A hospital group's logistics service needs an enclosed mobile robot that fetches stacks of crates from fixed stations, carries them through corridors and lifts, and hands them over with nobody present. It will run the robots in its own hospitals, with its own technicians.

The load must be locked in on the way, yet visible. Staff must be able to stop the robot from either side, move it by hand after a stop, and reach the load when power fails. It works among patients and visitors, is wiped down daily, and comes under ISO 3691-4.

The maker is a machine builder with machining, sheet metal, welding, printing and assembly in house, and suppliers for castings, mouldings, plastics forming, gears, coatings, electronics and standard parts.

| Need | Target or limit |
|---|---|
| Volume | 30 a year |
| Load | 30 kg; up to three stacked crates, 600 x 400 mm, each up to 250 mm high |
| Station | flat front; crates end-on, undersides 580 mm up, on two rails with 280 mm between them and 100 mm free below; near end 0 to 10 mm ahead of the docked robot, up to 10 mm off sideways |
| Charger | foot 160 mm wide, 50 mm high; two shoes 64 mm apart, 90 mm in from the robot's rear end, rise to 50 to 70 mm; 18 A for a 25.6 V battery |
| Size | 760 wide, 860 long, 1950 mm high |
| Empty mass | 140 kg |
| Speed | 1.2 m/s |
| Turning | on the spot, in a 1.0 m circle |
| Floors | 8% ramps and 10 mm sills, laden, both ways |
| Running time | 10 h a charge |
| Powered closure of the load bay | at most 50 N on a person |
| Protection | IP20 |

# The design

**What the station and the floor ask**

A 600 mm crate must end up wholly ahead of the robot, so its centre travels about 700 mm. The 30 kg then hangs far out in front. Nothing may swing forward, because the station stands there. On the road, the hard cases are starting up an 8% ramp and climbing a 10 mm sill. I size with 127 kg empty, my sum of the parts, and 157 kg laden.

**Reaching a full crate length**

A conveyor would need powered rollers at every station. A tray that slides under the stack needs only the gap between the rails. A single slide fails: a 690 mm tray that moves 700 mm has no overlap left. So a middle stage moves 350 mm, and the tray moves another 350 mm on it.

The tray is 240 mm wide and runs on size 15 profile rails. A pinion drives a rack under the middle stage. An idler on that stage rolls between a fixed rack and the tray's rack, and so doubles the travel. The motor's 5 N m on a 27 mm pitch radius gives 185 N. Moving the loaded tray at 0.5 m/s² with seal drag takes some 60 N there. Two 20 mm square ribs stiffen the 6.35 mm middle plate.

Ramped acetal lips hold the crate lengthwise and bring in one that stands up to 12 mm off. Two jaws then close from 434 to 374 mm apart and centre the 400 mm crate. Sliding 30 kg at a friction of 0.3 takes 88 N; each jaw gives 130 N.

**Lifting beside the load**

The tray goes under at 560 mm, its lips 5 mm below the crates, and rises to 600 mm. A scissor table has no room: the telescope with its drive takes 104 of the 115 mm between deck and tray top. Instead, a carriage climbs two size 20 rails on the rear posts.

At full reach the load and stages put about 300 N m on the carriage. With the blocks 160 mm apart, that is 0.94 kN on each block, against a rating of 17.8 kN. Two steel cheeks carry the bed, and a 12.7 mm aluminium yoke ties them together at the blocks, so one ball screw at the side is enough. Its motor gives 0.8 N m x 2π x 0.9 / 5 mm = 900 N; the lifted parts and load weigh some 570 N. A spring brake holds them.

**Staying upright at full reach**

When the front castors trail, they touch the floor 260 mm ahead of the axle. The payload then tips with 294 N x 432 mm = 127 N m, and the stages add to it. The 19 kg battery therefore lies low, centred 178 mm behind the axle. I estimate the restoring moment at 1.6 times the tipping moment, still to be tested.

**Doors that never pass the front**

Hinged flat doors would sweep more than 200 mm into the station. A roller shutter has slats and grooves that are hard to wipe. I choose two curved leaves that turn about pivots inside the bay. Their farthest corner sweeps 233 mm from a pivot that lies 234 mm behind the fixed front. They open by 62 degrees, back inside the side panels.

Each worm gearmotor drives its leaf through a slip clutch of disc springs set to 4.7 N m, which is 21 N at the edge. Motor bolts lock the leaves, and a key draws a bolt without power; the leaf is then pushed open against its clutch. The leaves are riveted to their arms, so nothing on their outside can be undone.

**Keeping the drive wheels on the floor**

Two driven wheels on one axle, with castors fore and aft, turn the robot on the spot. With a fixed axle the wheels would hang at the foot of a ramp: 8% x 290 x 232 / 522 = 10 mm clear of the floor. Sprung wheels would press no harder with a load aboard.

So each side has a rocker, milled from aluminium plate, with the drive wheel 116 mm ahead of its pin and a rear castor 116 mm behind. It swings 4.5 degrees each way, which lets the wheel move 14 mm against the castors. Laden and going forward on the flat, each wheel keeps about 340 N.

Starting up the ramp at 0.5 m/s² takes 123 N for the slope, 31 N for rolling and 78 N for acceleration, 232 N in all. Two motors of 12 N m on wheels of 100 mm radius give 240 N. The hub runs in two 6005 bearings, so the gearbox carries no wheel load. The wheel's centre is 68 mm out from the inner bearing and the two are 12 mm apart, so the outer one sees 340 N x 68 / 12 = 1.9 kN.

**Frame and covers at thirty a year**

This volume suits tools no dearer than forming moulds and drilling jigs. Floors, walls, stages and side panels are laser-cut aluminium in a few stock thicknesses, bent where they need flanges. Posts are slotted profile, so rails and panels can be set anywhere. Milling is kept for the rockers, forks, yoke and small brackets.

The side and rear skirts and the bumper are vacuum-formed ABS, which asks for large radii and draft. The rear panels are ABS sheet, rolled hot and routed, with clear PET windows that show the load. Skins and the bay's closed floor can be wiped with a damp cloth, but whether ABS and PET stand the hospitals' disinfectants has to be tested before the sheet is chosen. The grips are printed in PA12.

**Power, stopping and seeing**

The battery holds 25.6 V x 72 Ah = 1840 Wh, or 184 W for ten hours. Electronics, sensors and lights take about 98 W and steady driving some 62 W.

A 240 degree safety scanner looks forward, and a sprung bumper backs it up. Only sonars look to the rear, so the robot backs at 0.3 m/s. That can still knock a patient over, so a second safety scanner must watch the rear and cut the drives; it takes 8 W. The front one is 105 mm deep, and only some 70 mm lie between the battery and the rear skirt. Where the second one sits, and how the battery still slides out past it, has to be worked out. Stop buttons on both sides open two contactors in series, and the brakes fall in. Holding both grip buttons frees the wheels for pushing.

One cable trunk rises behind the left liner, and a hanging loop feeds the carriage. Each wheel motor's cable arches over its motor, so that it bends gently as the rocker swings.

**Building and servicing it**

The base comes first: forks, walls and rockers. Then come the deck, the front posts and the right rear post. The carriage is built on the right rail, which is the datum. The left post can shift 1 mm to either side and is screwed down only after it has been drawn to the carriage; the ball screw's housings float too. The telescope drops in from above, followed by panels, top plate, covers and doors.

The battery slides out at the rear. The side and rear skirts hang on pegs with two thumb screws each, and hatches in the liners reach the lift motor, stop buttons and side scanners.

**Check against the brief**

- Volume: the processes suit 30 a year; not costed.
- Load: the lift carries the 30 kg, and three crates reach 1350 mm, under a header at 1564 mm. The far corner is estimated to sink 13 of the 20 mm lift; to be tested.
- Station: the tray passes the 280 mm gap, with 10 mm to spare when that stands 10 mm off sideways, and uses 70 of the 100 mm below the crates. A near end 10 mm ahead puts the crate 8 mm off, and the lips take 12. The 5 mm over the lips is thin; to be tested on real floors.
- Charger: met, contacts 59 mm up, 64 mm apart and 90 mm in, on 6 mm² leads for the 18 A; the notch over the foot is 182 mm wide and 64 mm high.
- Size: met, 685 x 780 x 1745 mm.
- Mass: still open. I aimed at 115 kg and the parts add up to 127 kg. The rear scanner, larger castors, feet, light curtain and any larger battery must fit in the 13 kg left; their masses have to be added up, and the robot weighed.
- Speed: met, 1.35 m/s.
- Turning: met, 864 mm circle.
- Ramps: met for torque, but only just, with 232 of the 240 N at rated torque. Some 5 kg of added parts would use up the rest, and a start then draws briefly on the 30 N m peak; grip to be tested.
- Sills: not yet met, forward or in reverse; to be tested. The climb takes an estimated 26 of the 30 N m peak and leans on momentum at 0.15 m/s. That is 260 N at a wheel that carries about 340 N, so on a floor with a friction of 0.5 the robot may stick both ways when its rear castors meet the sill. Reverse is worse: they then touch 86 mm behind the rocker's pin instead of 146 mm, so they carry more and the wheels less. Larger castors must ease that climb; their size has to be worked out, and they take height under the floor.
- Running time: not shown. It takes 160 of 184 W by calculation, 168 with the rear scanner, before the light curtain's draw, brake and contactor coils, payload drives, converter losses and the battery's ageing. These have to be summed, and the battery enlarged if they need more than the 16 W left; then to be tested.
- Door force: 21 N nominal at the edge and an estimated 26 N at worst, both under 50 N; the clutch is to be tested.
- ISO 3691-4: not yet met. It needs the rear scanner, the feet and the light curtain first, and is then to be assessed.
- IP20: to be tested.

Some weak spots stay open. The free rockers let the front castors lift under hard acceleration, so the controller holds it to 0.5 m/s²; whether they stay down on the ramp is to be worked out and tested, and the limit lowered there if they don't. A square sill taken at 0.3 m/s rocks the body to its stops, so the controller must slow to 0.15 m/s before each one. Two more need new parts. A side push of about 130 N at 1.5 m starts to lift the far wheels. Someone leaning on the robot could tip it, so fixed feet outboard of the castors, clear of sills and ramps, must widen its stance; how far has to be worked out and push-tested, and may cost some of the 75 mm of width left. The jaws press harder than the doors, and they work while the doors are open. A light curtain across the doorway must stop them when a hand reaches in. Its place has to be worked out: a centred crate leaves 22 mm on each side of the doorway, one that comes in 10 mm off leaves only 12 mm on one side, and the leaves sweep to within 4 mm of the front posts.

The model that follows still lacks the rear scanner, larger castors, feet and light curtain, and each of them holds up its release.

design.py (build123d, millimetres) builds the pieces and their assembly, and ends with product, the parts list, where each made piece names the folder of its shop programs. Its other words: bodies: what moves as one, the first standing still; joins: how the copies of a body hold; joints: a tree, each at 0 in the pose drawn; stops: copies that meet at the end of a range; couples: gears, screws, belts and cables; rolls: how it runs on the floor; springs: their two ends; cables: drawn only; order: each copy with the way it comes from, and how far; show: about six seconds of the product at work; along: threaded on before the wire is fixed; carries: the load of its use; yearly: how many are made in a year; spec: the ratings, loads, sizes and flows of such a product; drives: what moves each axis; tools: tool points with their payload; unit: two parts of one bought reducer or screw. Part 1 of 5:

FILE: design.py
"""The doors face +y, the screen -y."""

import functools
import math
from collections import defaultdict
from contextlib import contextmanager

from build123d import *


# ------------------------------------------------------------------ sizes
# Stock sheet and plate
FOIL, THIN, PANEL, SHEET, PLATE, THICK = 0.76, 1.21, 1.52, 3.04, 4.76, 6.35
PLATE_BEND = 7.2  # inside radius in aluminium
EDGE_BREAK, FOIL_BREAK = 0.3, 0.2  # on the cut edges of floors, plates, deck cover and side panels that a hand meets
SKIN, RIB, RIB_W, BOND = 3, 8, 18, 0.15  # plastic covers, the ribs glued into them, the bond line
CLEAR = {3: 3.4, 4: 4.5, 5: 5.5, 6: 6.6, 8: 9, 12: 13}
PITCH = {3: 0.5, 4: 0.7, 5: 0.8, 6: 1, 8: 1.25, 12: 1.75}
CLINCH = {4: (5.4, 7.9, 2), 5: (6.4, 8.7, 2), 6: (8.7, 11, 4)}  # shank, body, height

# Body
HALF_W, HALF_L, HEIGHT = 298, 390, 1745
BUMPER_PROUD, BUMPER_TRAVEL, BUMPER_TAPER = 14, 12, (41, 11)  # it leads all fixed parts by more than its travel; drawn in at its ends and its front
FRONT = HALF_L - BUMPER_PROUD  # of the fixed body
REAR_R, FRONT_R = 228, 150
REAR_X, REAR_Y = HALF_W - REAR_R, REAR_R - HALF_L  # centre of a rear corner
FRONT_X, FRONT_Y = HALF_W - FRONT_R, FRONT - FRONT_R
SEAM_Y, SEAM = -148, 1
FOOT_Z, WAIST_Z, SPLIT_Z, EAVE_Z, BAND_Z = 45, 368, 1032, 1618, 1655
BAND_INSET, ROOF_LEAN, ROOF_R = 0.9, 16, 74
SLOT_Y, SLOT_Z = 62, (172, 212)  # the main laser looks out through this slot
NOSE_Y = 286
BUMPER_Y = NOSE_Y + SEAM + BUMPER_PROUD
KNEE_Z, KNEE_R, SIDE_TAPER = 150, 90, 33
REAR_TAPER = [(20, 47), (45, 42), (110, 30), (175, 22), (240, 18), (300, 15), (330, 11), (348, 3), (359, 0), (400, 0)]  # height, drawn in by
SKIRT_DRAFT = 0.035  # at its seams
BULGE, BULGE_BLEND = [(176, WAIST_Z), (144, 322)], 26  # the sonar ledge, as (way round the body, height)
SONAR_OPENING = [(155, WAIST_Z), (136, 331)]
SONAR_S, SONAR_Z, SONAR_W = (-122, -41, 41, 122), 349, 22
DOCK_NOTCH = [(101, FOOT_Z), (91, 64)]
UPPER_WINDOW = [(-16, 1080, 12), (165, 1080, 12), (165, 1429, 12), (-16, 1429, 12)]
UPPER_WING = [(128, 1080, 14), (238, 1080, 34), (286, 1226, 14), (392, 1226, 32), (392, 1576, 36), (256, 1576, 26), (177, 1429, 16), (128, 1429, 14)]
RECESS_FACING, WINDOW_FACING = 130, 260  # the openings' edges stand square to the skin here
UPPER_PANE = [(-6, 1068), (248, 1068, 40), (296, 1214, 6), (402, 1214, 20), (402, 1588, 20), (248, 1588, 24), (170, 1441, 6), (-6, 1441)]
LOWER_WINDOW = [(168, 494, 32), (392, 494, 40), (392, 1006, 36), (108, 1006, 36), (108, 878, 110), (168, 796, 110)]
LOWER_PANE = [(156, 482, 20), (402, 482, 20), (402, 1018, 20), (96, 1018, 20), (96, 874, 110), (156, 792, 110)]
RECESS = [(-16, 1461, 12), (145, 1461, 14), (168, 1581, 20), (-16, 1581, 12)]
FASCIA = [(-6, 1449), (154, 1449, 14), (181, 1593, 14), (-6, 1593)]
SCREEN, SCREEN_Z, SCREEN_CUT, SCREEN_HOLES = (193, 111), 1519, (170, 96), (126, 66)
START_AT = (-130, 1543)
GRIP_X = (248, 297)
GRIP_SIDE = [(-200, 1060, 4), (-200, 1196, 4), (-267, 1196, 8), (-303, 1060, 44)]  # its outline from the side
GRIP_HOLE = [(392, 1058, 5), (392, 1198, 5), (316, 1198, 9), (270, 1058, 46)]
GRIP_BUTTON, GRIP_WALL = (282, 1178), 3
GRIP_BOLTS, GRIP_POST_Z = [(-218, 1085), (-218, 1145)], (1095, 1135)
STOP_Z, SIDE_LASER_Z, SIDE_Y, SIDE_LASER_PITCH = 1384, 1256, -10, 40
BACKING_Z, BACKING_PITCH = (STOP_Z + SIDE_LASER_Z) / 2, 70
RIB_INSET = 13
PANEL_BOLT_S, SKIRT_PEG_S = (-220, 0, 220), (-330, -110, 110, 330)
BATTEN_Y, BATTEN_W, BATTEN_T = -160, 16, 10
LOWER_ROW = [526 + 69 * k for k in range(7)]
UPPER_ROW = [1206 + 77 * k for k in range(5)]

# Chassis
FLOOR_Z = 100
FLOOR_TOP = FLOOR_Z + THICK
FLOOR_INSET = 40
BEAM, BEAM_WALL, BEAM_Y, BEAM_X, BEAM_BOLT_X, SLEEVE_D = 40, 2, (-116, 215), 265, 100, 10
DECK_Z = 369
DECK_TOP = DECK_Z + THICK
DECK_COVER_X, DECK_COVER_INSET = 186, 26
WALL_X, WALL_Y, WALL_TOP = 115, (-300, 233), DECK_Z - BEAM
WALL_OUT = WALL_X + SHEET
WALL_TOE_Y, WALL_TOE_Z = 305, (160, 125)  # under the laser's shelf each wall reaches on to its front castor: so far, so high at root and tip
WALL_BOLTS = [(132, y) for y in (-280, 168, 217)]
BULKHEAD_Y, BULKHEAD_Z, FRONT_WALL_Y = -52, (170, 312), 258
WALL_TIES = [(y, z) for y in (-36, 212) for z in (184, 300)]
BATTERY, BATTERY_Y, BATTERY_FOOT = (220, 240, 208), -178, 4
BATTERY_BOLTS = [(x, BATTERY_Y - BATTERY[1] / 2 - 12) for x in (-85, 85)]
DOCK, DOCK_Z, DOCK_PITCH, DOCK_PINS = (64, 32, 20), 200, 78, [(-21, 8, 18), (-7, 6, 13), (7, 6, 13), (21, 8, 18)]  # guide pins and contacts: place, diameter, length
DOCK_NOSE, DOCK_RECESS, DOCK_GAP = (56, 22), 5, 0.5  # its insulating nose passes the bulkhead and enters the battery, to this gap
DOCK_WINDOW = (DOCK_NOSE[0] / 2 + 1, DOCK_NOSE[1] / 2 + 1)
CORE, CORE_Y = (156, 110, 170), 140
CORE_BOLTS = [(x, CORE_Y + y) for x in (-60, 60) for y in (-40, 40)]
SCAN_Y, SCAN_Z, SCAN_BOLTS, SCAN_SOCKETS = 316, 190, [(x, z) for x in (-36, 36) for z in (240, 290)], [(-14, 266), (14, 266)]
LOW_LASER_Y, LOW_LASER_WAY = 330, (0, 284)
LOW_LASER_BOLTS = [(-18, LOW_LASER_Y - 18), (18, LOW_LASER_Y + 18)]
SPEAKER_AT, SPEAKER_D, SPEAKER_PITCH = (120, 264), 82, 75
CONTACT_Y, CONTACT_X, CONTACT_DROP, CONTACT_GRIP = -300, 32, 36, 29
CONTACT_BOLTS, CONTACT_SCREWS, TERMINAL = [(-64, CONTACT_Y), (64, CONTACT_Y)], (-15, 15), 38
LUG_REACH = 14
SHELF_POSTS, SHELF_RISE = [(s * x, y) for s in (-1, 1) for x, y in ((240, 130), (208, 300))], 60
BLOCK_X, SIDE_BLOCK_Y, REAR_BLOCK, BLOCK_T, PEG_HOLE = 246, (-128, 200), (60, -338), 14, 7.5  # the skirts hang on pegs, and thumb screws hold them from below
SIDE_PEGS, FRONT_RIB_BOLTS = [(HALF_W - 11, y) for y in (-66, 80, 220)], [(s * x, FRONT - y) for s in (-1, 1) for x, y in ((84, 11), (217, 30))]
POWER_BOARD, POWER_BOARD_AT = (100, 80), (-53, 262)  # outside the left wall
CONTACTOR, CONTACTOR_AT, FUSE, FUSE_AT, EAR_PITCH = (46, 44, 52), [(-48, 267), (-48, 217)], (46, 26, 24), (25, 304), 60  # outside the right wall
BRANCH_FUSE_AT = (-165, FUSE_AT[1])  # behind the strut's line, so that a driver and a hand reach it
ISOLATOR_AT, ISOLATOR_H, ISOLATOR_HOLE = (255, 140, 325), 48, 50  # its handle lies in a hole of the right skirt
ISOLATOR_BOLTS = [(ISOLATOR_AT[0] + 15, ISOLATOR_AT[1] + y) for y in (-22, 22)]
BASE_SAFETY_Z = 276

# Bumper
SHORT_RAIL_L, SHORT_BLOCK_H = 80, 13
BUMPER_X, BUMPER_Z, BUMPER_GUIDE_Y, BUMPER_RAIL_Y, BUMPER_BLOCK_Y = 96, 134, (212, 250), 292, 304
BUMPER_BACK, BRACKET_Z = BUMPER_GUIDE_Y[1] + BUMPER_TRAVEL, FLOOR_TOP + SHORT_BLOCK_H
BUMPER_SENSORS, BUMPER_TRIP = [(52, 318), (70, 318)], 3  # the bracket covers them at rest, and leaves them after this much
BUMPER_BOLTS = [(BUMPER_X + x, 364) for x in (-11, 11)]
BUMPER_BORES, BUMPER_POCKET = (9, 14), 19
BUMPER_SPRING = (12, 1, BUMPER_POCKET + BUMPER_TRAVEL, 44)  # outside, wire, fitted, free

# Drive units: each swing arm is a rocker that shares its load between a drive wheel and a rear castor.
# It swings free between its stops, so the wheel keeps its share on ramps and sills
WHEEL_D, WHEEL_W, WHEEL_X, AXLE_Z = 200, 50, 220, 100
ARM_X, ARM_T, ARM_R, PIVOT = 140, 40, 42, (BEAM_Y[0], 72)
ARM_STOP, ARM_SWING, ARM_PLAY = (70, 140), 4.5, 1.1  # the wheel rises or drops 14 against the castors
CASTOR_X, CASTOR_Y, CASTOR_D, CASTOR_TRAIL, CASTOR_PAD = ARM_X + ARM_T / 2, (290, -232), 75, 30, 10
CASTORS = [(side * CASTOR_X, y) for y in CASTOR_Y for side in (-1, 1)]
MOTOR_PCD, WHEEL_PCD, SEAT_Z = 66, 41, (6, 30)
FORK_X, FORK_W, FORK_FOOT, FORK_BRIDGE, FORK_THREAD = (123, 191), 36, 58, 10, 13
FORK_BOLTS, FORK_DOWELS = [(131, PIVOT[0] + y) for y in (-11, 11)], [(147, PIVOT[0] - 11), (185, PIVOT[0] + 11)]
STRUT_X, STRUT_AF, STRUT_THREAD = 171, 14, 17
STRUT_L = WALL_TOP - FLOOR_TOP
DOWEL, DOWEL_DEPTH, DOWEL_SLOT = (3, 8), 6, (5, 3.02)  # a fork's outer dowel places it in a reamed hole, and the inner one clocks it in a slot so long and wide
MOTOR_BOX, MOTOR_LEAD = (46, 34, 22), (38, 73)  # the terminal box: out from the axle, half its height, width; its cable: behind the axle, back from the gearbox's face
MOTOR_BOW, MOTOR_BEND = (64, 17), 5  # the cable's bow: its corners over the box and before the plug; its bends in diameters, of which the rocker's swing leaves 4
CASTOR_STEM = 25
CASTOR_ROOM, CASTOR_ROOM_Y = 52, CASTOR_Y[1] + 2  # across, place: a rear castor rises through the floor and the wall's foot here, and swivels in it

# Frame
PROFILE, LIP, GROOVE, PROFILE_BORE, PROFILE_THREAD = 30, 2.2, 9, 6.8, 24
POST_L = 1238
REAR_POST, FRONT_POST = (277, BEAM_Y[0]), (239, 311)
TOP_Z = DECK_TOP + POST_L
TOP_TOP = TOP_Z + PLATE
POST_BORES = [(s * x, y) for s in (-1, 1) for x, y in (FRONT_POST, *((REAR_POST[0], REAR_POST[1] + d) for d in (-15, 15)))]
FLOATING_BORES = POST_BORES[1:3]  # the left rear post's
FIXED_BORES = [p for p in POST_BORES if p not in FLOATING_BORES]
POST_BACK, POST_FRONT, POST_INSIDE = REAR_POST[1] - PROFILE, REAR_POST[1] + PROFILE, REAR_POST[0] - PROFILE / 2
JAMB_X = FRONT_POST[0] - PROFILE / 2
EDGE_ROW = (430, 700, 970, 1270, 1560)
LINER_X, LINER_Y, LINER_BACK, LINER_RETURN = 222, 46, POST_BACK - PANEL - THIN, 32
HATCH_Y, HATCH_Z, HATCH_PITCH, HATCH_RIM = (-118, 28), (750, 1168), 105, 10
HATCH_BOLTS = [(y, k * HATCH_PITCH) for y in HATCH_Y for k in range(4)]
GRIP_CLIP_X, GRIP_CLIP_Z = 254, (1208, 1247)
ROOF_POSTS, ROOF_RISE, RING_T = [(-150, -310), (150, -310), (-262, 150), (262, 150), (0, FRONT - 45)], 30, 10
RING_Z = TOP_TOP + ROOF_RISE

# Lift
LIFT, LIFT_CLEAR = (-0.8, 112), 70  # the doors are unlocked only above LIFT_CLEAR, where a hand has 80 under the carriage and the tray's lip passes 5 under a crate at 580
LIFT_RAIL_Y, LIFT_RAIL_Z, LIFT_RAIL_L = REAR_POST[1] + 15, 571, 360
STOP_D, STOP_H, STOP_BORE, STAGE_STOP_SEAT = 16, 18, 9.5, 11
BUFFER, BUFFER_X, LIFT_OVERRUN = (15, 10, 6), 215, 5  # across, high, stud: the yoke lands on two at each end, which give 2 under the drive's peak and the load; rails and screw have room beyond
LIFT_STOP, LIFT_STOP_Y, LIFT_STOP_BOLTS, LIFT_STOP_SEAT, LIFT_STOP_REACH = (15, 46, 26), REAR_POST[1] - 15, (18, 38), 18, 18
RAILS = {  # width, height, waist, hole pitch, screw, counterbore, its depth; block: top, gap, width, body, flange, length, steel length, holes along, across, thread, its depth
    20: ((20, 17.5, 14.6, 60, 5, 9.5, 8.5), (30, 4.6, 44, 44, 8, 77.5, 50.5, 36, 32, 5, 6)),
    15: ((15, 15, 11, 60, 4, 7.5, 5.3), (24, 4.3, 47, 32, 8.9, 61.4, 39.4, 30, 38, 5, 8.9)),
    12: ((12, 8, 10, 25, 3, 6, 4.5), (13, 3, 27, 27, 4, 45.4, 32.4, 20, 20, 3, 3.5))}
LIFT_BLOCK_Z = [LIFT_RAIL_Z + way * ((LIFT_RAIL_L - RAILS[20][1][5]) / 2 - LIFT_OVERRUN) - end for way, end in zip((-1, 1), LIFT)]
CHEEK_OUT = POST_INSIDE - 30
CHEEK_IN = CHEEK_OUT - PLATE
SCREW_AT, SCREW_L, SCREW_LEAD, NUT_Z, NUT_PCD, FLANGE_PCD = (256.5, -45), 185, 5, 416, 38, 35
# The right rail is the lift's datum. The left post, the screw's two housings and the motor float, take their places from the carriage, and are screwed down after it
POST_FLOAT, FLOAT_HOLE, BRACKET_BORE = 1, 5.5, 24  # an M4 screw floats 0.75 each way, and its head still covers the hole
SCREW_Z = DECK_TOP + 16
STEADY_Z, LIFT_MOTOR_Z = SCREW_Z + SCREW_L + 8, 645
NUT_BRACKET_BOLTS = [(SCREW_AT[1] + y, NUT_Z + z) for y in (-21, 21) for z in (7, 21)]
CHEEK_STEP, CHEEK_TOP = 470, LIFT_BLOCK_Z[1] + 28
CHEEK_TAPER_Y = 150  # a cheek's arm keeps its full depth this far
LIFT_SENSOR_Y, LIFT_SENSOR_Z, SENSOR_STRIP_Z = -64, (394, CHEEK_STEP + LIFT_CLEAR, CHEEK_STEP + 108), (440, 510)
YOKE_Y, YOKE_T, YOKE_LEG, YOKE_BOLT_Z, YOKE_BED_X = -138, 12.7, 27, (448, 500, 560, 612), 160

TRAY_TOP, TRAY_W, TRAY_Y = 490, 240, (-350, 340)
STAGE_GAP, STAGE_STROKE, STAGE_RAIL_X, STAGE_RAIL_L = 24, 350, 90, 680
TRAY_Z = TRAY_TOP - PLATE
MIDDLE_TOP = TRAY_Z - STAGE_GAP
MIDDLE_Z = MIDDLE_TOP - THICK
BED_TOP = MIDDLE_Z - STAGE_GAP
BED_Z, BED_X = BED_TOP - PLATE, 216
STAGE_BLOCKS = [(s * STAGE_RAIL_X, y) for s in (-1, 1) for y in (70, 285)]
STAGE_RIB, STAGE_RIB_X, STAGE_RIB_SCREWS, STAGE_RIB_PITCH = (20, 570), (-48, 20), 10, 60  # two square bars stiffen the middle stage, either side of the tray's stops
CROSS_BAR, CROSS_Y, CROSS_PITCH, CROSS_WAY_X, CROSS_WAY_D = (20, 40), (38, 238), 22, 24, 22
CROSS_Z = BED_Z - CROSS_BAR[1] / 2
CROSS_BOLTS = [(y, CROSS_Z + k * CROSS_PITCH / 2) for y in CROSS_Y for k in (-1, 1)]
BED_BOLT_X = (-116, -64, 64, 116)
BED_BOLTS = [(x, y) for y in CROSS_Y for x in BED_BOLT_X]
MODULE, PINION_TEETH, IDLER_TEETH, RACK_TEETH, RACK_W, BACKLASH = 1.5, 36, 18, 79, 15, 0.12
TOOTH = math.pi * MODULE
RACK_L, RACK_BOLTS, RACK_LEAD_IN = RACK_TEETH * TOOTH, (12, 175, 340), 2.5 * TOOTH
IDLER_X, IDLER_Z, PINION_Y = 45, MIDDLE_Z + THICK / 2, 161
PINION_Z = MIDDLE_Z - (RACK_W - MODULE) - MODULE * PINION_TEETH / 2 - 0.1
MOUNT_X, MOUNT_T, MOUNT_WING = -25, 10, 27
LUG_X, LUG_T, LUG_WING = IDLER_X + 6, 12, 17
MIDDLE_STOP, TRAY_STOP = (22, -120), (-22, -200)
STAGE_SENSORS = [(-STAGE_RAIL_X, -335), (-STAGE_RAIL_X, 6)]
RAIL_DOWELS = [(STAGE_RAIL_X + (RAILS[15][0][0] + DOWEL[0]) / 2, y) for y in (-300, 300)]  # the right rails lie against them
CRATE_L, CRATE_Y, CRATE_PLAY = 600, -8, 2  # Euro crate 600 x 400: the lips hold it back, 5 clear of the doors' sweep at the least
TRAY_LIP, LIP_RAMP, TRAY_LIP_BOLTS = (200, 24, 15), (10, 12), (-68, 0, 68)  # a crate that stands up to 12 off slides down a ramp
LIP_FOOT, LIP_BOLT = CRATE_L / 2 + CRATE_PLAY, (TRAY_LIP[1] + LIP_RAMP[0]) / 2
COVER_POSTS, COVER_RISE, COVER_X = [(132, -119), (184, -119), (165, -285), (165, 90), (165, 275)], 50, (TRAY_W / 2 + 2, BED_X - 2)

CRATE_W, JAW_X, JAW_STROKE, PAD_T = 400, 217, 30, 4  # they close from 434 to 374
JAW_RAIL, JAW_BLOCK_X, JAW_WEB_Y = (175, 25), 190, (-40, 50)
JAW_SCREW, JAW_NUT_X, JAW_LEAD = (-10, 410), 170, 4
JAW_FOOT_Z, PAD_Y, PAD_Z = BED_TOP + SHORT_BLOCK_H, (-150, 150), (492, 540)
PAD_BOLTS, PAD_SINK = [(y, sum(PAD_Z) / 2) for y in (-135, -45, 45, 135)], 0.5

DOOR_PIVOT, DOOR_R, DOOR_ARC, DOOR_OPEN = (45, 142), 226, 47, 62
DOOR_LEAD, DOOR_TAIL, DOOR_BOLT = 33, 20, 9  # flats at its two edges; the screws' place on them
DOOR_Z, DOOR_SEAL_T, BAR = (379, 1606), 1.5, (20, 5)
DOOR_ARM_Z, DOOR_TAB, TAB_W, SPOKES = (DECK_TOP + 3, 1579), 16, 16, (4, 32)  # the spokes' angles from the leading edge
TAB_Z, SPOKE_MID = (DOOR_ARM_Z[0] + DOOR_TAB, DOOR_ARM_Z[1] - DOOR_TAB), sum(SPOKES) / 2
DOOR_ROW = [TAB_Z[0]] + [513 + 150 * k for k in range(8)]
HOUSING_H, HOUSING_PCD, DOOR_SEAT, DOOR_THREAD = 26, 44, (4, 13), 12
SPIGOT_D, DISC, DISC_FITTED, DISCS = 10, (10.2, 20, 1.1), 1.25, 3  # slip clutch: disc springs of 1.55 in series, squeezed to 1370 N, pass 4.7 N m
DOOR_SET_Z = TOP_Z - 6.2
WORM_HOLES = [(x, y) for x in (-22, 13) for y in (-15, 15)]
DOOR_SENSOR_R = 120  # only the first spoke reaches the sensor for shut, and only the second the one for open
LOCK_Z, LOCK_PITCH, LOCK_THROW, LOCK_BOLT = 1090, 88, 22, (-21, 16, -22, -16)  # the bolt from above, about the post's slot: it stands behind the leaf's trailing edge
LOCK_AT = (FRONT_POST[0], FRONT_POST[1] - PROFILE / 2)
KEY_Y, KEY_X, KEY_D, KEY_HOLE = -18, (39, 43), 13, 16  # the lock's key cylinder, about the post's slot, and its hole in the side panel's front corner
RIVET_HOLE = 4.1  # the leaves are riveted to their arms: nothing on the outside can be undone
HEADER_X, HEADER_Y, HEADER_LEG, HEADER_Z = 100, (80, 200), 34, 1564
HEADER_HOLES = [(s * x, y) for s in (-1, 1) for x, y in ((19, 121), (38, 167))]
HEADER_BOLTS = [(s * (HEADER_X + 10), HEADER_Y[0] + y) for s in (-1, 1) for y in (8, HEADER_LEG - 8)]

# Electrics under the roof
DRIVER_BOARD, BOARD_RISE, BOARD_EDGE = (110, 80), 8, 5
ROOF_BOARDS, BED_BOARD = [(0, 30), (150, -60)], (0, -192)
MODULES = {"Safety controller": ((182, 64, 40), 7, 2), "Converter": ((130, 98, 38), 4, 1), "Router": ((130, 70, 28), 4, 2)}  # size, sockets along and across
ROOF_MODULES = {"Safety controller": (-132, -100), "Converter": (-90, -210), "Router": (90, -210)}
ANTENNAS, CRATE_SENSOR = [(-170, 276), (170, 276)], (0, -60)
RISER_X, SCREEN_RISER, GRIP_RISER, LOCK_RISER, CHEEK_WAY, LOOP_WAY = 262, (0, -338), (244, -185), (252, 267), (-45, 416), (-205, -172)  # cable ways
CABLE_BUSH = (22, 26, 8, 30)  # bore, outside, length, flange: an M12 plug passes it
CLIPS = {5: (10, 1.2, 4.4, 10.5, 15.5), 15: (12, 1.4, 5.3, 15.5, 21.5)}  # P-clips by cable: width, band, hole, its place, the legs' end
TRUNK, TRUNK_CLIP_Z = (-248, LINER_Y - THIN - CLIPS[15][1] - 7.5), (720, 1120, 1520)
BEAM_CLIP_X, BED_CLIP, FLOOR_CLIP = -148, (-116, -240), (14, -72)
SOCKET_D, SOCKET_H, SOCKET_PITCH, BOARD_T = 12, 8, 26, 1.6
DRIVER_PLUGS = {"bus in": (-32, -30), "bus out": (-7, -30), "axis 1": (-24, 30), "axis 2": (24, 30), "lamp": (29, -15), **{f"sensor {k + 1}": (47, 13 * k - 19.5) for k in range(4)}}
POWER_PLUGS = {"battery": (-38, 14), "contactors": (-38, -14), "safety": (2, 32), "converter": (26, 32), "roof drives": (40, 6), "carriage": (22, -31)}
CORE_REAR = {name: (36 * (k % 4) - 54, 172 + 36 * (k // 4)) for k, name in enumerate(("left motor", "left contact", "right contact", "right motor", "router", "power board", "safety", "wheel supply"))}  # the controller's sockets
CORE_TOP = {name: (36 * (k % 4) - 54, CORE_Y + 36 * (k // 4 - 1)) for k, name in enumerate(("sonar 1", "sonar 2", "sonar 3", "sonar 4", "", "main laser", "supply", "minus", "left speaker", "", "", "right speaker")) if name}
CORE_FRONT = (0, 140)
# Signals come in M12 sockets, each motor in an M23 one (30 A a phase), and single heavy cores on lugs at M6 studs (100 A), which stand this way beside their cables
MOTOR_SOCKET, STUD_BASE, STUD_L, POWER_LUG = (26, 18), (16, 4), 12, (6.4, 12, 1.5, 8, 14)  # across, high; lug: hole, width, thickness, barrel, its height
CORE_MOTORS, CORE_STUDS = ("left motor", "right motor"), {"left contact": -1, "right contact": -1, "power board": 1, "wheel supply": 1, "supply": 1, "minus": 1}

X, Y, Z = Vector(1, 0, 0), Vector(0, 1, 0), Vector(0, 0, 1)
UP, DOWN = (Align.CENTER, Align.CENTER, Align.MIN), (Align.CENTER, Align.CENTER, Align.MAX)
SIDES = {-1: "left", 1: "right"}


# ------------------------------------------------------------------ drawing aids
def outline(corners):
    """A face from corners (x, y) or (x, y, radius)."""
    runs = []
    for k, corner in enumerate(corners):
        p, radius = Vector(corner[:2]), corner[2] if len(corner) > 2 else 0
        a, b = ((Vector(corners[n % len(corners)][:2]) - p).normalized() for n in (k - 1, k + 1))
        half = math.radians(a.get_angle(b)) / 2
        leg = radius / math.tan(half)
        runs.append((p + a * leg, p + (a + b).normalized() * (radius / math.sin(half) - radius), p + b * leg) if radius else (p,))
    edges = []
    for run, after in zip(runs, runs[1:] + runs[:1]):
        edges += [Edge.make_three_point_arc(*run)] if len(run) > 1 else []
        edges += [Edge.make_line(run[-1], after[0])] if (run[-1] - after[0]).length > 1e-6 else []
    face = Face(Wire(edges))
    return face if face.normal_at().Z > 0 else -face


def folded(points, t):
    """The section of a bent sheet that lies left of these points. A third number is the inside radius there; else it is t."""
    line = [Vector(p[:2]) for p in points]
    ways = [(b - a).normalized() for a, b in zip(line, line[1:])]
    near, far = [], []
    for k, p in enumerate(line):
        a, b = ways[max(k - 1, 0)], ways[min(k, len(ways) - 1)]
        q, turn = p + Z.cross(a + b) * (t / (1 + a.dot(b))), a.cross(b).Z
        r = points[k][2] if len(points[k]) > 2 else t
        near.append((p.X, p.Y, (r + t * (turn > 0)) * (abs(turn) > 1e-9)))
        far.append((q.X, q.Y, (r + t * (turn < 0)) * (abs(turn) > 1e-9)))
    return outline(near + far[::-1])


def prism(face, axis, start, end, mode=Mode.ADD):
    """Extrudes a face drawn as (x, y), (y, z) or (x, z) along the third axis."""
    plane = {"z": Plane.XY.offset(start), "x": Plane.YZ.offset(start), "y": Plane.XZ.offset(-start)}[axis]
    return extrude(plane * face, amount=abs(end - start), dir={"x": X, "y": Y, "z": Z}[axis] * math.copysign(1, end - start), mode=mode)


def rect(a0, a1, b0, b1, r=0):
    return outline([(a0, b0, r), (a1, b0, r), (a1, b1, r), (a0, b1, r)])


def both_sides(half):
    return half + [(-p[0], *p[1:]) for p in reversed(half)]


def at(point, way=Z, across=None):
    """A place whose z points this way."""
    return Location(Plane(Vector(point), x_dir=across or (X if abs(Vector(way).X) < 0.5 else Y).cross(Vector(way)).cross(Vector(way)) * -1, z_dir=way))


def holes(points, way, d, depth):
    """Holes from these points on a face, going this way."""
    with Locations(*[at(p, way) for p in points]):
        Cylinder(d / 2, depth, align=UP, mode=Mode.SUBTRACT)


def tapped(points, way, d, depth):
    """Blind threads, with the run-out and point of the tap drill below them."""
    core, deep = (d - PITCH[d]) / 2, depth + 2.5 * PITCH[d]
    with Locations(*[at(p, way) for p in points]):
        add(turned([(0, 0), (d / 2, 0), (d / 2, depth), (core, depth), (core, deep), (0, deep + 0.6 * core)]), mode=Mode.SUBTRACT)


def sunk(points, way, d, depth, below=0):
    """Countersunk holes for ISO 10642 heads that lie flush, or so far below the face."""
    top, r = 1.12 * d + 0.05 + below, CLEAR[d] / 2
    with Locations(*[at(p, way) for p in points]):
        add(turned([(0, 0), (top, 0), (r, top - r), (r, depth), (0, depth)]), mode=Mode.SUBTRACT)


def turned(profile):
    """A solid of revolution about z from (radius, z) corners."""
    return Solid.revolve(Plane.XZ * outline(profile), 360, Axis.Z)


def level(points, z):
    return [(x, y, z) for x, y in points]


def circle_of(d, count, start=45, centre=(0, 0)):
    return [(centre[0] + d / 2 * math.cos(a := math.radians(start + 360 * k / count)), centre[1] + d / 2 * math.sin(a)) for k in range(count)]


def hexagon(across, centre=(0, 0)):
    return outline(circle_of(across / math.cos(math.pi / 6), 6, 0, centre))


def grid(along, across, centre=(0, 0)):
    return [(centre[0] + i * along / 2, centre[1] + k * across / 2) for i in (-1, 1) for k in (-1, 1)]


def mirrored(points):
    return [(s * p[0], *p[1:]) for s in (-1, 1) for p in points]


def board_holes(size, centre=(0, 0)):
    return grid(size[0] - 2 * BOARD_EDGE, size[1] - 2 * BOARD_EDGE, centre)


def module_holes(name, centre=(0, 0)):
    return [(centre[0] + side * (MODULES[name][0][0] / 2 + 7), centre[1]) for side in (-1, 1)]


def module_sockets(name):
    (_, _, high), along, across = MODULES[name]
    return [(SOCKET_PITCH * (k - (along - 1) / 2), SOCKET_PITCH * (row - (across - 1) / 2), high) for row in range(across) for k in range(along)]


def ears(centre):
    return [(centre[0] + side * EAR_PITCH / 2, centre[1]) for side in (-1, 1)]


def rail_holes(size, length):
    pitch = RAILS[size][0][3]
    count = int((length - 12) // pitch) + 1
    return [pitch * (k - (count - 1) / 2) for k in range(count)]


def plan(inset=0.0):
    """The body's outline from above, drawn in by inset."""
    return outline(both_sides([(HALF_W - inset, inset - HALF_L, REAR_R - inset), (HALF_W - inset, FRONT - inset, FRONT_R - inset)]))


def round_rear(s, inset=0.0):
    """The point that lies s round the body from the middle of the rear, and the way outward there."""
    angle = min(max(abs(s) - REAR_X, 0) / REAR_R, math.pi / 2)
    past = max(abs(s) - REAR_X - REAR_R * math.pi / 2, 0)
    side = math.copysign(1, s)
    out = Vector(side * math.sin(angle), -math.cos(angle))
    return Vector(side * min(abs(s), REAR_X), REAR_Y + past) + out * (REAR_R - inset), out


def rear_points(places, inset):
    return [tuple(round_rear(s, inset)[0])[:2] for s in places]


def off_rear(corners, facing, height, square):
    """An outline of (way round, height) on the rear skin, carried to a plane at this height over the skin at facing: square to the skin, or to the plane."""
    crown, middle = round_rear(facing, -height)
    edges = []
    for edge in outline(corners).outer_wire().order_edges():
        count, points = max(4, round(edge.length / 14)), []
        for p in edge.positions([k / count for k in range(count + 1)]):
            on, out = round_rear(p.X)
            way = out if square else middle
            points.append(on + way * ((crown - on).dot(middle) / way.dot(middle)) + Z * p.Y)
        straight = not square and edge.geom_type == GeomType.LINE and min(abs((edge % 0).X), abs((edge % 0).Y)) < 1e-9
        edges.append(Edge.make_line(points[0], points[-1]) if straight else Edge.make_spline(points, parameters=[k / count for k in range(count + 1)]))
    return Wire(edges)


def through_rear(corners):
    """A body that passes square through the right half of the rear skin."""
    span = [c[0] for c in corners]
    return Solid.make_loft([off_rear(corners, (min(span) + max(span)) / 2, height, True) for height in (100 - REAR_R, 10)], ruled=True)


def routed(corners, facing):
    """The outline of an opening that is cut from one direction."""
    return Face(off_rear(corners, facing, 1, False))


def rear_half(inset, t, z0, z1):
    """The right half of a sheet that follows the rear of the body."""
    section = folded([(0, inset - HALF_L), (HALF_W - inset, inset - HALF_L, REAR_R - inset - t), (HALF_W - inset, SEAM_Y - SEAM / 2)], t)
    return Solid.extrude(Pos(0, 0, z0) * section, Z * (z1 - z0))


def ease(t):
    t = min(max(t, 0), 1)
    return t * t * (3 - 2 * t)


# ------------------------------------------------------------------ skin
def rear_panel(z0, z1, cut, openings):
    with BuildPart() as panel:
        add(rear_half(0, SKIN, z0, z1))
        for corners in cut:
            add(through_rear(corners), mode=Mode.SUBTRACT)
        for corners, facing in openings:
            extrude(routed(corners, facing), 70, dir=-round_rear(facing)[1], mode=Mode.SUBTRACT)
        mirror(about=Plane.YZ)
    return panel.part


LOWER_OPENINGS = [(LOWER_WINDOW, WINDOW_FACING)]
UPPER_OPENINGS = [(RECESS, RECESS_FACING), (UPPER_WINDOW, RECESS_FACING), (UPPER_WING, WINDOW_FACING)]


def make_lower_rear_panel(openings=LOWER_OPENINGS):
    return rear_panel(WAIST_Z + SEAM / 2, SPLIT_Z - SEAM / 2, [], openings)


def make_upper_rear_panel(openings=UPPER_OPENINGS):
    return rear_panel(SPLIT_Z + SEAM / 2, EAVE_Z, [GRIP_HOLE], openings)


def pane(corners, whole=False):
    with BuildPart() as glass:
        add(rear_half(SKIN + BOND, SKIN, WAIST_Z, EAVE_Z))
        add(through_rear(corners), mode=Mode.INTERSECT)
        if whole:
            mirror(about=Plane.YZ)
    return glass.part


def make_upper_window():
    return pane(UPPER_PANE, whole=True)


def make_right_window():
    return pane(LOWER_PANE)


def make_left_window():
    return mirror(make_right_window(), Plane.YZ)


SCREEN_OPENINGS = [(both_sides([(SCREEN_CUT[0] / 2, SCREEN_Z + k * SCREEN_CUT[1] / 2, 6) for k in (-1, 1)]), 0)]


def make_screen_fascia(openings=SCREEN_OPENINGS):
    on, out = round_rear(START_AT[0])
    with BuildPart() as fascia:
        add(pane(FASCIA, whole=True))
        for corners, facing in openings:
            extrude(routed(corners, facing), 20, dir=Y, mode=Mode.SUBTRACT)
        holes([on + Z * START_AT[1]], -out, 16.4, 10)
    return fascia.part


def make_screen_clamp():
    wide, foot = SCREEN_HOLES[0] / 2 + 6, SCREEN_CUT[1] / 2 + 4
    with BuildPart() as clamp:
        prism(folded([(0, foot + 11), (0, foot), (17, foot), (17, -foot), (0, -foot), (0, -foot - 11)], THIN), "x", -wide, wide)
        holes([(x, 10, z) for x, z in grid(*SCREEN_HOLES)], Y, CLEAR[3], 10)
        holes([(0, 10, 0)], Y, 24, 10)
    return clamp.part


def make_rear_rib():
    inset = SKIN + BOND
    with BuildPart() as rib:
        prism(plan(inset) - plan(inset + RIB_W), "z", 0, RIB)
        prism(rect(-HALF_W, HALF_W, BATTEN_Y - 14, HALF_L), "z", 0, RIB, Mode.SUBTRACT)
        holes(level(rear_points(PANEL_BOLT_S, RIB_INSET), 0), Z, 5, RIB)
        holes(level(rear_points(SKIRT_PEG_S, RIB_INSET), 0), Z, PEG_HOLE, RIB)
    return rib.part


def batten(row):
    with BuildPart() as strip:
        prism(rect(-BATTEN_W / 2, BATTEN_W / 2, -25, row[-1] - row[0] + 25, 2), "z", 0, BATTEN_T)
        holes([(0, z - row[0], 0) for z in row], Z, 2.7, BATTEN_T)
    return strip.part


def make_lower_batten():
    return batten(LOWER_ROW)


def make_upper_batten():
    return batten(UPPER_ROW)


def grip_button_place(side):
    (y0, z0, _), (y1, z1, _) = GRIP_SIDE[2:]
    out = Vector(0, z1 - z0, y0 - y1).normalized()
    return at((side * GRIP_BUTTON[0], y0 + (y1 - y0) * (GRIP_BUTTON[1] - z0) / (z1 - z0), GRIP_BUTTON[1]), out)


def make_right_grip():
    button = Plane(grip_button_place(1))
    with BuildPart() as grip:
        prism(outline(GRIP_SIDE), "x", *GRIP_X)
        fillet(grip.faces().sort_by(Axis.X)[-1].edges(), 3.9)
        add(Pos(GRIP_X[1] + 3, -240, 1122) * Rot(5, 0, 0) * turned([(0, -46), (15, -46, 14.9), (15, 46, 14.9), (0, 46)]), mode=Mode.SUBTRACT)  # finger groove
        prism(outline([(-232, 1068, 4), (-232, 1160, 4), (-206, 1160, 4), (-206, 1190, 4), (-258, 1190, 4), (-288, 1068, 36)]), "x", GRIP_X[0], GRIP_X[1] - 17, Mode.SUBTRACT)
        holes([button.origin], -button.z_dir, 16.4, 15)
        extrude(button.offset(-GRIP_WALL) * outline([(10.7, 0), (5.35, 9.2), (-40, 9.2), (-40, -9.2), (5.35, -9.2)]), 3.4, dir=-button.z_dir, mode=Mode.SUBTRACT)  # trap for the M16 nut
        holes([button.origin - button.z_dir * 15], -button.z_dir, 18, 27)
        holes([(GRIP_X[0], y, z) for y, z in GRIP_BOLTS], X, 6, 12)
    return grip.part


def make_left_grip():
    return mirror(make_right_grip(), Plane.YZ)


def make_grip_bracket():
    back, middle = LINER_BACK, sum(GRIP_POST_Z) / 2
    with BuildPart() as bracket:
        prism(folded([(GRIP_X[0] - PLATE, GRIP_BOLTS[0][0] - 12), (GRIP_X[0] - PLATE, back, PLATE_BEND), (REAR_POST[0] + 5.2, back)][::-1], PLATE), "z", -42, 42)
        holes([(REAR_POST[0], back, z - middle) for z in GRIP_POST_Z], -Y, CLEAR[4], PLATE)
        holes([(GRIP_X[0], y, z - middle) for y, z in GRIP_BOLTS], -X, CLEAR[5], PLATE)
    return bracket.part


PANEL_ROLL = math.degrees(math.acos((JAMB_X - PANEL - FRONT_X) / FRONT_R)) - 4  # the roll ends a short flat before the jamb
KEY_TURN = math.degrees(math.asin((LOCK_AT[1] + KEY_Y - FRONT_Y) / FRONT_R))  # how far round the roll the key hole stands
PANEL_NOTCH_Y, PANEL_ENDS = POST_BACK + PANEL + 0.1, ((WAIST_Z + SEAM / 2, DECK_TOP + 1), (EAVE_Z, TOP_Z - 1))  # each end of the skin, and of its flanges, which stop short of the two plates


def make_right_side_panel():
    jamb, key = JAMB_X - PANEL, X.rotate(Axis.Z, KEY_TURN)
    rear = [(REAR_POST[0] - 11, POST_BACK - PANEL), (HALF_W, POST_BACK - PANEL)]
    turn = math.radians(PANEL_ROLL)
    end = Vector(FRONT_X + FRONT_R * math.cos(turn), FRONT_Y + FRONT_R * math.sin(turn))
    corner = (jamb, end.Y + (end.X - jamb) / math.tan(turn))
    section = folded(rear + [(HALF_W, FRONT_Y + FRONT_R * math.tan(turn / 2), FRONT_R - PANEL), corner, (jamb, FRONT_POST[1] - 9)], PANEL)
    with BuildPart() as panel:
        prism(section, "z", *(skin for skin, _ in PANEL_ENDS))
        for z0, z1 in PANEL_ENDS:
            prism(rect(jamb, HALF_W + 1, SEAM_Y - 1, PANEL_NOTCH_Y), "z", z0, z1, Mode.SUBTRACT)
            prism(outline([(jamb - 1, FRONT_Y), (jamb + 6, FRONT_Y), (jamb + 6, corner[1] - 14), (end.X - 3, end.Y - 3.6), (end.X + 1.6, end.Y + 3.4), (jamb - 1, HALF_L)]), "z", z0, z1, Mode.SUBTRACT)
        holes([(REAR_POST[0], POST_BACK, z) for z in EDGE_ROW + GRIP_POST_Z], -Y, 5, PANEL)
        holes([(JAMB_X, FRONT_POST[1], z) for z in EDGE_ROW], -X, 5, PANEL)
        holes([(HALF_W, SIDE_Y, STOP_Z)], -X, 22.3, PANEL)  # 22 mm control device, IEC 60947-5-1
        holes([(HALF_W, SIDE_Y, SIDE_LASER_Z)], -X, 16, PANEL)
        holes([Vector(FRONT_X, FRONT_Y, LOCK_Z) + key * (FRONT_R + 1)], -key, KEY_HOLE, PANEL + 2)  # for the release key
        holes([(HALF_W, SIDE_Y + d, SIDE_LASER_Z) for d in (-SIDE_LASER_PITCH / 2, SIDE_LASER_PITCH / 2)], -X, CLEAR[4], PANEL)
    return panel.part


def make_left_side_panel():
    return mirror(make_right_side_panel(), Plane.YZ)


def make_backing_plate():
    """Carries a stop button and a side laser on the rear post. Its two fingers are alike, so it serves both sides."""
    face, finger = HALF_W - PANEL, STOP_Z - BACKING_Z
    half = [(POST_FRONT - 1, finger + 22), (SIDE_Y + 28, finger + 22, 12), (SIDE_Y + 28, finger - 22, 12), (POST_FRONT + 22, finger - 22, 10)]
    with BuildPart() as plate:
        prism(folded([(REAR_POST[0] - 9, POST_FRONT), (face, POST_FRONT), (face, SIDE_Y + 28)], SHEET), "z", -finger - 22, finger + 22)
        prism(outline(half + [(p[0], -p[1], *p[2:]) for p in reversed(half)]), "x", POST_INSIDE, HALF_W, Mode.INTERSECT)
        holes([(face, SIDE_Y, z) for z in (-finger, finger)], -X, 22.3, SHEET)
        holes([(face, y, z) for y, z in grid(SIDE_LASER_PITCH, 2 * finger, (SIDE_Y, 0))], -X, CLEAR[4], SHEET)
        holes([(REAR_POST[0], POST_FRONT, k * BACKING_PITCH / 2) for k in (-1, 1)], Y, CLEAR[4], SHEET)
    return plate.part


def make_light_band():
    with BuildPart() as band:
        prism(plan(BAND_INSET) - plan(BAND_INSET + SKIN), "z", EAVE_Z + SEAM, BAND_Z - SEAM / 2)
        prism(rect(-0.5, 0.5, 0, HALF_L), "z", EAVE_Z, BAND_Z, Mode.SUBTRACT)
    return band.part

def make_roof_ring():
    with BuildPart() as ring:
        prism(plan(BAND_INSET + SKIN + BOND) - plan(28), "z", 0, RING_T)
        for x, y in ROOF_POSTS:
            out = Vector(x - math.copysign(REAR_X, x), y - REAR_Y).normalized() if y < 0 else Vector(x, 0 if x else y).normalized()
            with BuildSketch():
                with Locations(Location(Vector(x, y) + out * 12, math.degrees(math.atan2(out.Y, out.X)))):
                    RectangleRounded(44, 22, 8)
            extrude(amount=RING_T)
        prism(plan(BAND_INSET + SKIN + BOND), "z", 0, RING_T, Mode.INTERSECT)
        holes(level(ROOF_POSTS, 0), Z, 5, RING_T)
    return ring.part


def roof_body(wall=0.0, below=0.0):
    lean = ROOF_LEAN / (HEIGHT - BAND_Z)
    with BuildPart() as dome:
        loft([Pos(0, 0, z) * plan(BAND_INSET - 0.35 + wall + lean * (z - BAND_Z)) for z in (BAND_Z - below, HEIGHT - wall)], ruled=True)
        fillet(dome.edges().group_by(Axis.Z)[-1], ROOF_R - wall)
    return dome.part


def make_roof():
    with BuildPart() as roof:
        add(roof_body())
        add(roof_body(SKIN, 10), mode=Mode.SUBTRACT)
    return roof.part


def skirt_profile(wall=0.0):
    """The skirt's section at the sides and the front, out from the centre of a front corner."""
    slope = SIDE_TAPER / (KNEE_Z - FOOT_Z)
    low, knee = FOOT_Z - 20, KNEE_Z + wall * math.tan(math.atan(slope) / 2)
    return outline([(0, low), (FRONT_R - wall - slope * (knee - low), low), (FRONT_R - wall, knee, KNEE_R - wall), (FRONT_R - wall, WAIST_Z + 20), (0, WAIST_Z + 20)])


def nose_body(wall=0.0):
    """The right half of the skirt's body from the rear seam forward."""
    side, front = Pos(FRONT_X, FRONT_Y) * (Plane.XZ * skirt_profile(wall)), Pos(FRONT_X, FRONT_Y) * (Plane.YZ * skirt_profile(wall))
    with BuildPart() as nose:
        extrude(side, FRONT_Y - SEAM_Y + 20, dir=-Y)
        revolve(side, Axis((FRONT_X, FRONT_Y, 0), Z), 90)
        extrude(front, FRONT_X, dir=-X)
    return nose.part


def side_skirt(isolator):
    with BuildPart() as skirt:
        add(nose_body())
        add(nose_body(SKIN), mode=Mode.SUBTRACT)
        prism(rect(SEAM_Y + SEAM / 2, NOSE_Y, FOOT_Z, WAIST_Z - SEAM / 2), "x", FRONT_X, HALF_W + 1, Mode.INTERSECT)
        prism(rect(SLOT_Y, HALF_L, *SLOT_Z, 6), "x", FRONT_X, HALF_W + 1, Mode.SUBTRACT)
        if isolator:
            holes([(HALF_W, *ISOLATOR_AT[1:])], -X, ISOLATOR_HOLE, SKIN)
    return skirt.part


def make_right_skirt():
    return side_skirt(True)


def make_left_skirt():
    return mirror(side_skirt(False), Plane.YZ)


LOW_SLOT = [(108, FOOT_Z - 10), (100, 72, 6)]  # the low laser's window


def bumper_body(wall=0.0):
    """What the bumper's outer face encloses. Its front draws in less than its ends, to leave the castors room."""
    def section(z):
        share = max(KNEE_Z - z, 0) / (KNEE_Z - FOOT_Z)
        half, front = HALF_W - wall - share * BUMPER_TAPER[0], HALF_L - wall - share * BUMPER_TAPER[1]
        return Pos(0, 0, z) * outline(both_sides([(half, FRONT_Y - 20), (half, front, FRONT_R - wall - share * SIDE_TAPER)]))
    with BuildPart() as body:
        loft([section(FOOT_Z - 20), section(KNEE_Z)], ruled=True)
        extrude(section(KNEE_Z), SLOT_Z[0] + 20 - KNEE_Z, dir=Z)
        fillet([edge for edge in body.edges() if abs(edge.center().Z - KNEE_Z) < 0.01 and edge.center().Y > FRONT_Y - 19], KNEE_R - wall)
    return body.part


def make_bumper():
    with BuildPart() as bumper:
        add(bumper_body())
        prism(rect(-HALF_W, HALF_W, FOOT_Z, SLOT_Z[0]), "y", BUMPER_Y, HALF_L + 1, Mode.INTERSECT)
        add(bumper_body(SKIN), mode=Mode.SUBTRACT)
        prism(outline(both_sides(LOW_SLOT)), "y", BUMPER_Y, HALF_L + 1, Mode.SUBTRACT)
    return bumper.part


def make_bumper_block():
    """Glued into the shell, where a foot would strike it."""
    face = lambda z: HALF_L - SKIN - BOND - BUMPER_TAPER[1] * (KNEE_Z - z) / (KNEE_Z - FOOT_Z)
    back, foot = BUMPER_BOLTS[0][1] - 8, LOW_SLOT[1][1] + 8
    with BuildPart() as block:
        prism(outline([(face(foot) - 6, foot), (face(foot), foot), (face(BRACKET_Z), BRACKET_Z), (back, BRACKET_Z), (back, BRACKET_Z - 14, 4)]), "x", -24, 24)
        holes([(x - BUMPER_X, y, BRACKET_Z) for x, y in BUMPER_BOLTS], -Z, 5, 9)
    return block.part


def make_front_skirt():
    angle = math.asin((NOSE_Y + SEAM - FRONT_Y) / (FRONT_R - SKIN))
    end = (FRONT_X + FRONT_R * math.cos(angle), FRONT_Y + FRONT_R * math.sin(angle))
    knee = (FRONT_X + FRONT_R * math.tan(math.pi / 4 - angle / 2), FRONT, FRONT_R - SKIN)
    with BuildPart() as skirt:
        prism(folded(both_sides([end, knee]), SKIN), "z", SLOT_Z[1], WAIST_Z - SEAM / 2)
    return skirt.part


def skirt_rib(keep, bolts, d=5):
    with BuildPart() as rib:
        prism(plan(SKIN + BOND) - plan(RIB_W), "z", 0, RIB)
        prism(keep, "z", 0, RIB, Mode.INTERSECT)
        if bolts:
            holes(level(bolts, 0), Z, d, RIB)
    return rib.part


def make_side_rib():
    return skirt_rib(rect(0, HALF_W, POST_FRONT + 2, NOSE_Y - 2), SIDE_PEGS, PEG_HOLE)


def make_slot_lip():
    return skirt_rib(rect(0, HALF_W, SLOT_Y, NOSE_Y - 2), [])


def make_front_rib():
    return skirt_rib(rect(-HALF_W, HALF_W, NOSE_Y + 2 * SEAM, HALF_L), FRONT_RIB_BOLTS)


def skirt_inset(s, z):
    """The rear skirt draws in toward its foot, more at the rear than at the sides, and stands flush round the sonars."""
    def taper(z):
        (z0, a), (z1, b) = next(pair for pair in zip(REAR_TAPER, REAR_TAPER[1:]) if z <= pair[1][0])
        return a + (b - a) * (z - z0) / (z1 - z0)
    slope = SIDE_TAPER / (KNEE_Z - FOOT_Z)
    half = KNEE_R * math.tan(math.atan(slope) / 2)
    side = slope * (KNEE_Z - z if z < KNEE_Z - half else max(KNEE_Z + half - z, 0) ** 2 / (4 * half))
    rear = sum(taper(z + d) for d in (-6, -3, 0, 3, 6)) / 5
    (s0, z0), (s1, z1) = BULGE
    beside, under = ((abs(s) - s1) * (z0 - z1) - (z - z1) * (s0 - s1)) / math.hypot(s0 - s1, z0 - z1), z1 - z
    away = math.hypot(max(beside + 16, 0), max(under + 16, 0)) - 16
    to_side = REAR_X + REAR_R * math.pi / 2 - abs(s)
    return (side + (rear - side) * ease(to_side / 260)) * ease(away / BULGE_BLEND) - SKIRT_DRAFT * (math.hypot(to_side - 8, 4) - to_side + 8) / 2


@functools.cache
def rear_skirt_body(wall=0.0):
    """What the rear skirt's outer face encloses, or the face that lies wall inside it. It runs on past the skirt's edges."""
    def spot(s, z):
        slope = Vector(skirt_inset(s + 0.5, z) - skirt_inset(s - 0.5, z), skirt_inset(s, z + 0.5) - skirt_inset(s, z - 0.5))
        up = slope * (wall / math.hypot(1, slope.length))
        steps = [up * share for share in (0.5, 0.75, 1, 1.2) if share * up.length <= wall]
        return round_rear(s, max(skirt_inset(s + step.X, z + step.Y) + math.sqrt(wall ** 2 - step.length ** 2) for step in steps))[0] + Z * z
    face = Face.make_surface_from_array_of_points([[spot(s, z) for z in range(FOOT_Z - 15, WAIST_Z + 16, 8)] for s in range(-468, 469, 12)], tol=0.1, min_deg=3, max_deg=3)
    foot, *sides, top = face.edges().sort_by(Axis.Z)
    chords = [Edge.make_line(edge @ 0, edge @ 1) for edge in (foot, top)]
    return Solid(Shell([face, Face(Wire([foot, chords[0]])), Face(Wire([top, chords[1]])), Face(Wire([*sides, *chords]))]))


def make_rear_skirt():
    with BuildPart() as skirt:
        add(rear_skirt_body())
        prism(rect(-HALF_W - 5, HALF_W + 5, FOOT_Z, WAIST_Z - SEAM / 2), "y", -HALF_L - 1, SEAM_Y - SEAM / 2, Mode.INTERSECT)
        add(rear_skirt_body(SKIN), mode=Mode.SUBTRACT)
        for opening in REAR_SKIRT_OPENINGS:
            prism(outline(both_sides(opening)), "y", -HALF_L - 1, -HALF_L + 90, Mode.SUBTRACT)
    return skirt.part


def slanted(a, b, past):
    """Corner a moved on, away from b, by past in height."""
    return (a[0] + (a[0] - b[0]) * past / abs(a[1] - b[1]), a[1] + math.copysign(past, a[1] - b[1]))


REAR_SKIRT_OPENINGS = [[slanted(*SONAR_OPENING, 10), (*SONAR_OPENING[1], 14)], [slanted(*DOCK_NOTCH, 10), (*DOCK_NOTCH[1], 5)]]


def make_sonar_fascia():
    (x0, z0), (x1, z1) = SONAR_OPENING
    under = DECK_Z - RIB - 0.3
    with BuildPart() as fascia:
        prism(plan() - plan(SKIN + 0.4), "z", z1 - 10, z0)
        prism(outline(both_sides([(x0 - 1.7, z0 - 1.2), (x1 - 0.7, z1 + 1, 13)])), "y", -HALF_L - 1, -HALF_L + 40, Mode.INTERSECT)
        prism(plan(SKIN + BOND) - plan(SKIN + 1), "z", under, z0, Mode.SUBTRACT)
        back = Solid.extrude(Pos(0, 0, z1 - 7) * (plan(SKIN + 0.3) - plan(2 * SKIN + 1)), Z * (under - z1 + 7))
        add(back & Solid.extrude(Plane.XZ.offset(HALF_L) * outline(both_sides([(x0 + 3, under), (x1 + 3, z1 - 6, 14)])), Y * 50))
        for s in SONAR_S:
            on, out = round_rear(s)
            extrude(at(on + out + Z * SONAR_Z, -out, Z) * rect(-SONAR_W / 2 - 0.3, SONAR_W / 2 + 0.3, -SONAR_W / 2 - 0.3, SONAR_W / 2 + 0.3, 5), 4, dir=-out, mode=Mode.SUBTRACT)
            holes([on + Z * SONAR_Z], -out, 16.4, 10)
    return fascia.part


def skirt_block(body, footprint, bolt):
    with BuildPart() as block:
        prism(footprint, "z", FLOOR_Z - BLOCK_T, FLOOR_Z)
        add(body, mode=Mode.INTERSECT)
        holes([(*bolt, FLOOR_Z)], -Z, CLEAR[4], BLOCK_T)
    return block.part


def make_side_block():
    return skirt_block(nose_body(SKIN + BOND), rect(BLOCK_X - 9, HALF_W, -18, 18, 4), (BLOCK_X, 0))


def make_rear_block():
    return skirt_block(Pos(-REAR_BLOCK[0], BOND) * rear_skirt_body(SKIN), rect(-10, 10, -HALF_L, REAR_BLOCK[1] + 9, 4), (0, REAR_BLOCK[1]))


# ------------------------------------------------------------------ chassis
FLOOR_CLIP_BOLT = (FLOOR_CLIP[0] + CLIPS[5][3], FLOOR_CLIP[1])


ARM_GAP = (ARM_X - 2, CASTOR_Y[1] - 30)  # the rear floor and the walls' feet leave the rocker's tail this room


def make_rear_floor(slotted=SIDES):
    ear, wheel, (inside, tail) = FORK_W / 2 + 2, -WHEEL_D / 2 - 10, ARM_GAP
    half = [(HALF_W, -HALF_L), (HALF_W, tail), (inside, tail, 6), (inside, PIVOT[0] - ear, 6), (FORK_X[1], PIVOT[0] - ear, 10), (FORK_X[1] + 30, SEAM_Y, 10), (HALF_W, SEAM_Y),
            (HALF_W, wheel), (FORK_X[1], wheel, 3), (FORK_X[1], PIVOT[0] + ear, 3), (inside, PIVOT[0] + ear, 6), (inside, BULKHEAD_Y, 8)]
    with BuildPart() as floor:
        prism(plan(FLOOR_INSET), "z", 0, THICK)
        prism(outline(both_sides(half)), "z", 0, THICK, Mode.INTERSECT)
        holes(mirrored([(CASTOR_X, CASTOR_ROOM_Y, 0)]), Z, CASTOR_ROOM, THICK)
        holes(level(mirrored([WALL_BOLTS[0], *FORK_BOLTS, (STRUT_X, PIVOT[0])]), 0), Z, CLEAR[6], THICK)
        holes(level([fork_dowels(side)[1] for side in SIDES], 0), Z, DOWEL[0], THICK)
        for side in slotted:
            prism(dowel_slot(side), "z", 0, THICK, Mode.SUBTRACT)
        holes(level(BATTERY_BOLTS, 0), Z, CLINCH[6][0], THICK)
        holes(level(CONTACT_BOLTS, 0), Z, 5, THICK)
        holes(level(mirrored([REAR_BLOCK, (BLOCK_X, SIDE_BLOCK_Y[0]), FLOOR_CLIP_BOLT]), 0), Z, 4, THICK)
        prism(rect(-68, 68, -258, -90, 20), "z", 0, THICK, Mode.SUBTRACT)
    return floor.part


def fork_dowels(side):
    """The left fork is the right one, turned half round."""
    return [(side * x, PIVOT[0] + side * (y - PIVOT[0])) for x, y in FORK_DOWELS]


def dowel_slot(side):
    """It points at the other dowel's hole, so their distance is free."""
    (inner, outer), (long, wide) = map(Vector, fork_dowels(side)), DOWEL_SLOT
    return Location(inner, math.degrees(math.atan2(outer.Y - inner.Y, outer.X - inner.X))) * rect(-long / 2, long / 2, -wide / 2, wide / 2, wide / 2)


GUIDE_BOLTS = mirrored([(BUMPER_X, BUMPER_GUIDE_Y[0] + 8), (BUMPER_X, BUMPER_GUIDE_Y[1] - 8)])
BUMPER_RAIL_BOLTS = mirrored([(BUMPER_X, BUMPER_RAIL_Y + d) for d in rail_holes(12, SHORT_RAIL_L)])


def make_front_floor():
    wheel, edge = WHEEL_D / 2 + 6, FRONT - FLOOR_INSET - 4
    with BuildPart() as floor:
        prism(plan(FRONT - edge), "z", 0, THICK)
        prism(outline(both_sides([(36, edge - 6), (36, edge), (30, edge, 3), (30, LOW_LASER_Y + 26, 6)])), "z", 0, THICK)  # tongue for the low laser
        prism(outline(both_sides([(WALL_X + 10, 54, 6), (WALL_X + 10, wheel, 4), (HALF_W, wheel), (HALF_W, HALF_L)])), "z", 0, THICK, Mode.INTERSECT)
        holes(level(CASTORS[:2], 0), Z, 12.5, THICK)
        holes(level(mirrored(WALL_BOLTS[1:]), 0), Z, CLEAR[6], THICK)
        holes(level(CORE_BOLTS + GUIDE_BOLTS, 0), Z, CLEAR[5], THICK)
        holes(level(LOW_LASER_BOLTS, 0), Z, CLEAR[4], THICK)
        holes(level(BUMPER_RAIL_BOLTS, 0), Z, 3, THICK)
        holes(level(mirrored(BUMPER_SENSORS), 0), Z, 8, THICK)  # M8 x 1
        holes(level(SHELF_POSTS + mirrored([(BLOCK_X, SIDE_BLOCK_Y[1])]), 0), Z, 4, THICK)
        prism(rect(-44, 44, CORE_Y - 50, CORE_Y + 110, 16), "z", 0, THICK, Mode.SUBTRACT)
        holes(level([LOW_LASER_WAY], 0), Z, CABLE_BUSH[1], THICK)
    return floor.part


def stop_slot():
    """Its ends stop the rocker."""
    arm = Vector(ARM_STOP) - Vector(PIVOT)
    play = arm.length * math.sin(math.radians(ARM_SWING))
    return Location(Vector(PIVOT), math.degrees(math.atan2(arm.Y, arm.X))) * rect(arm.length - 6.2, arm.length + 5.6, -play - 5, play + 5, 5)


SWITCHGEAR_BOLTS = [p for centre in (*CONTACTOR_AT, FUSE_AT, BRANCH_FUSE_AT) for p in ears(centre)]
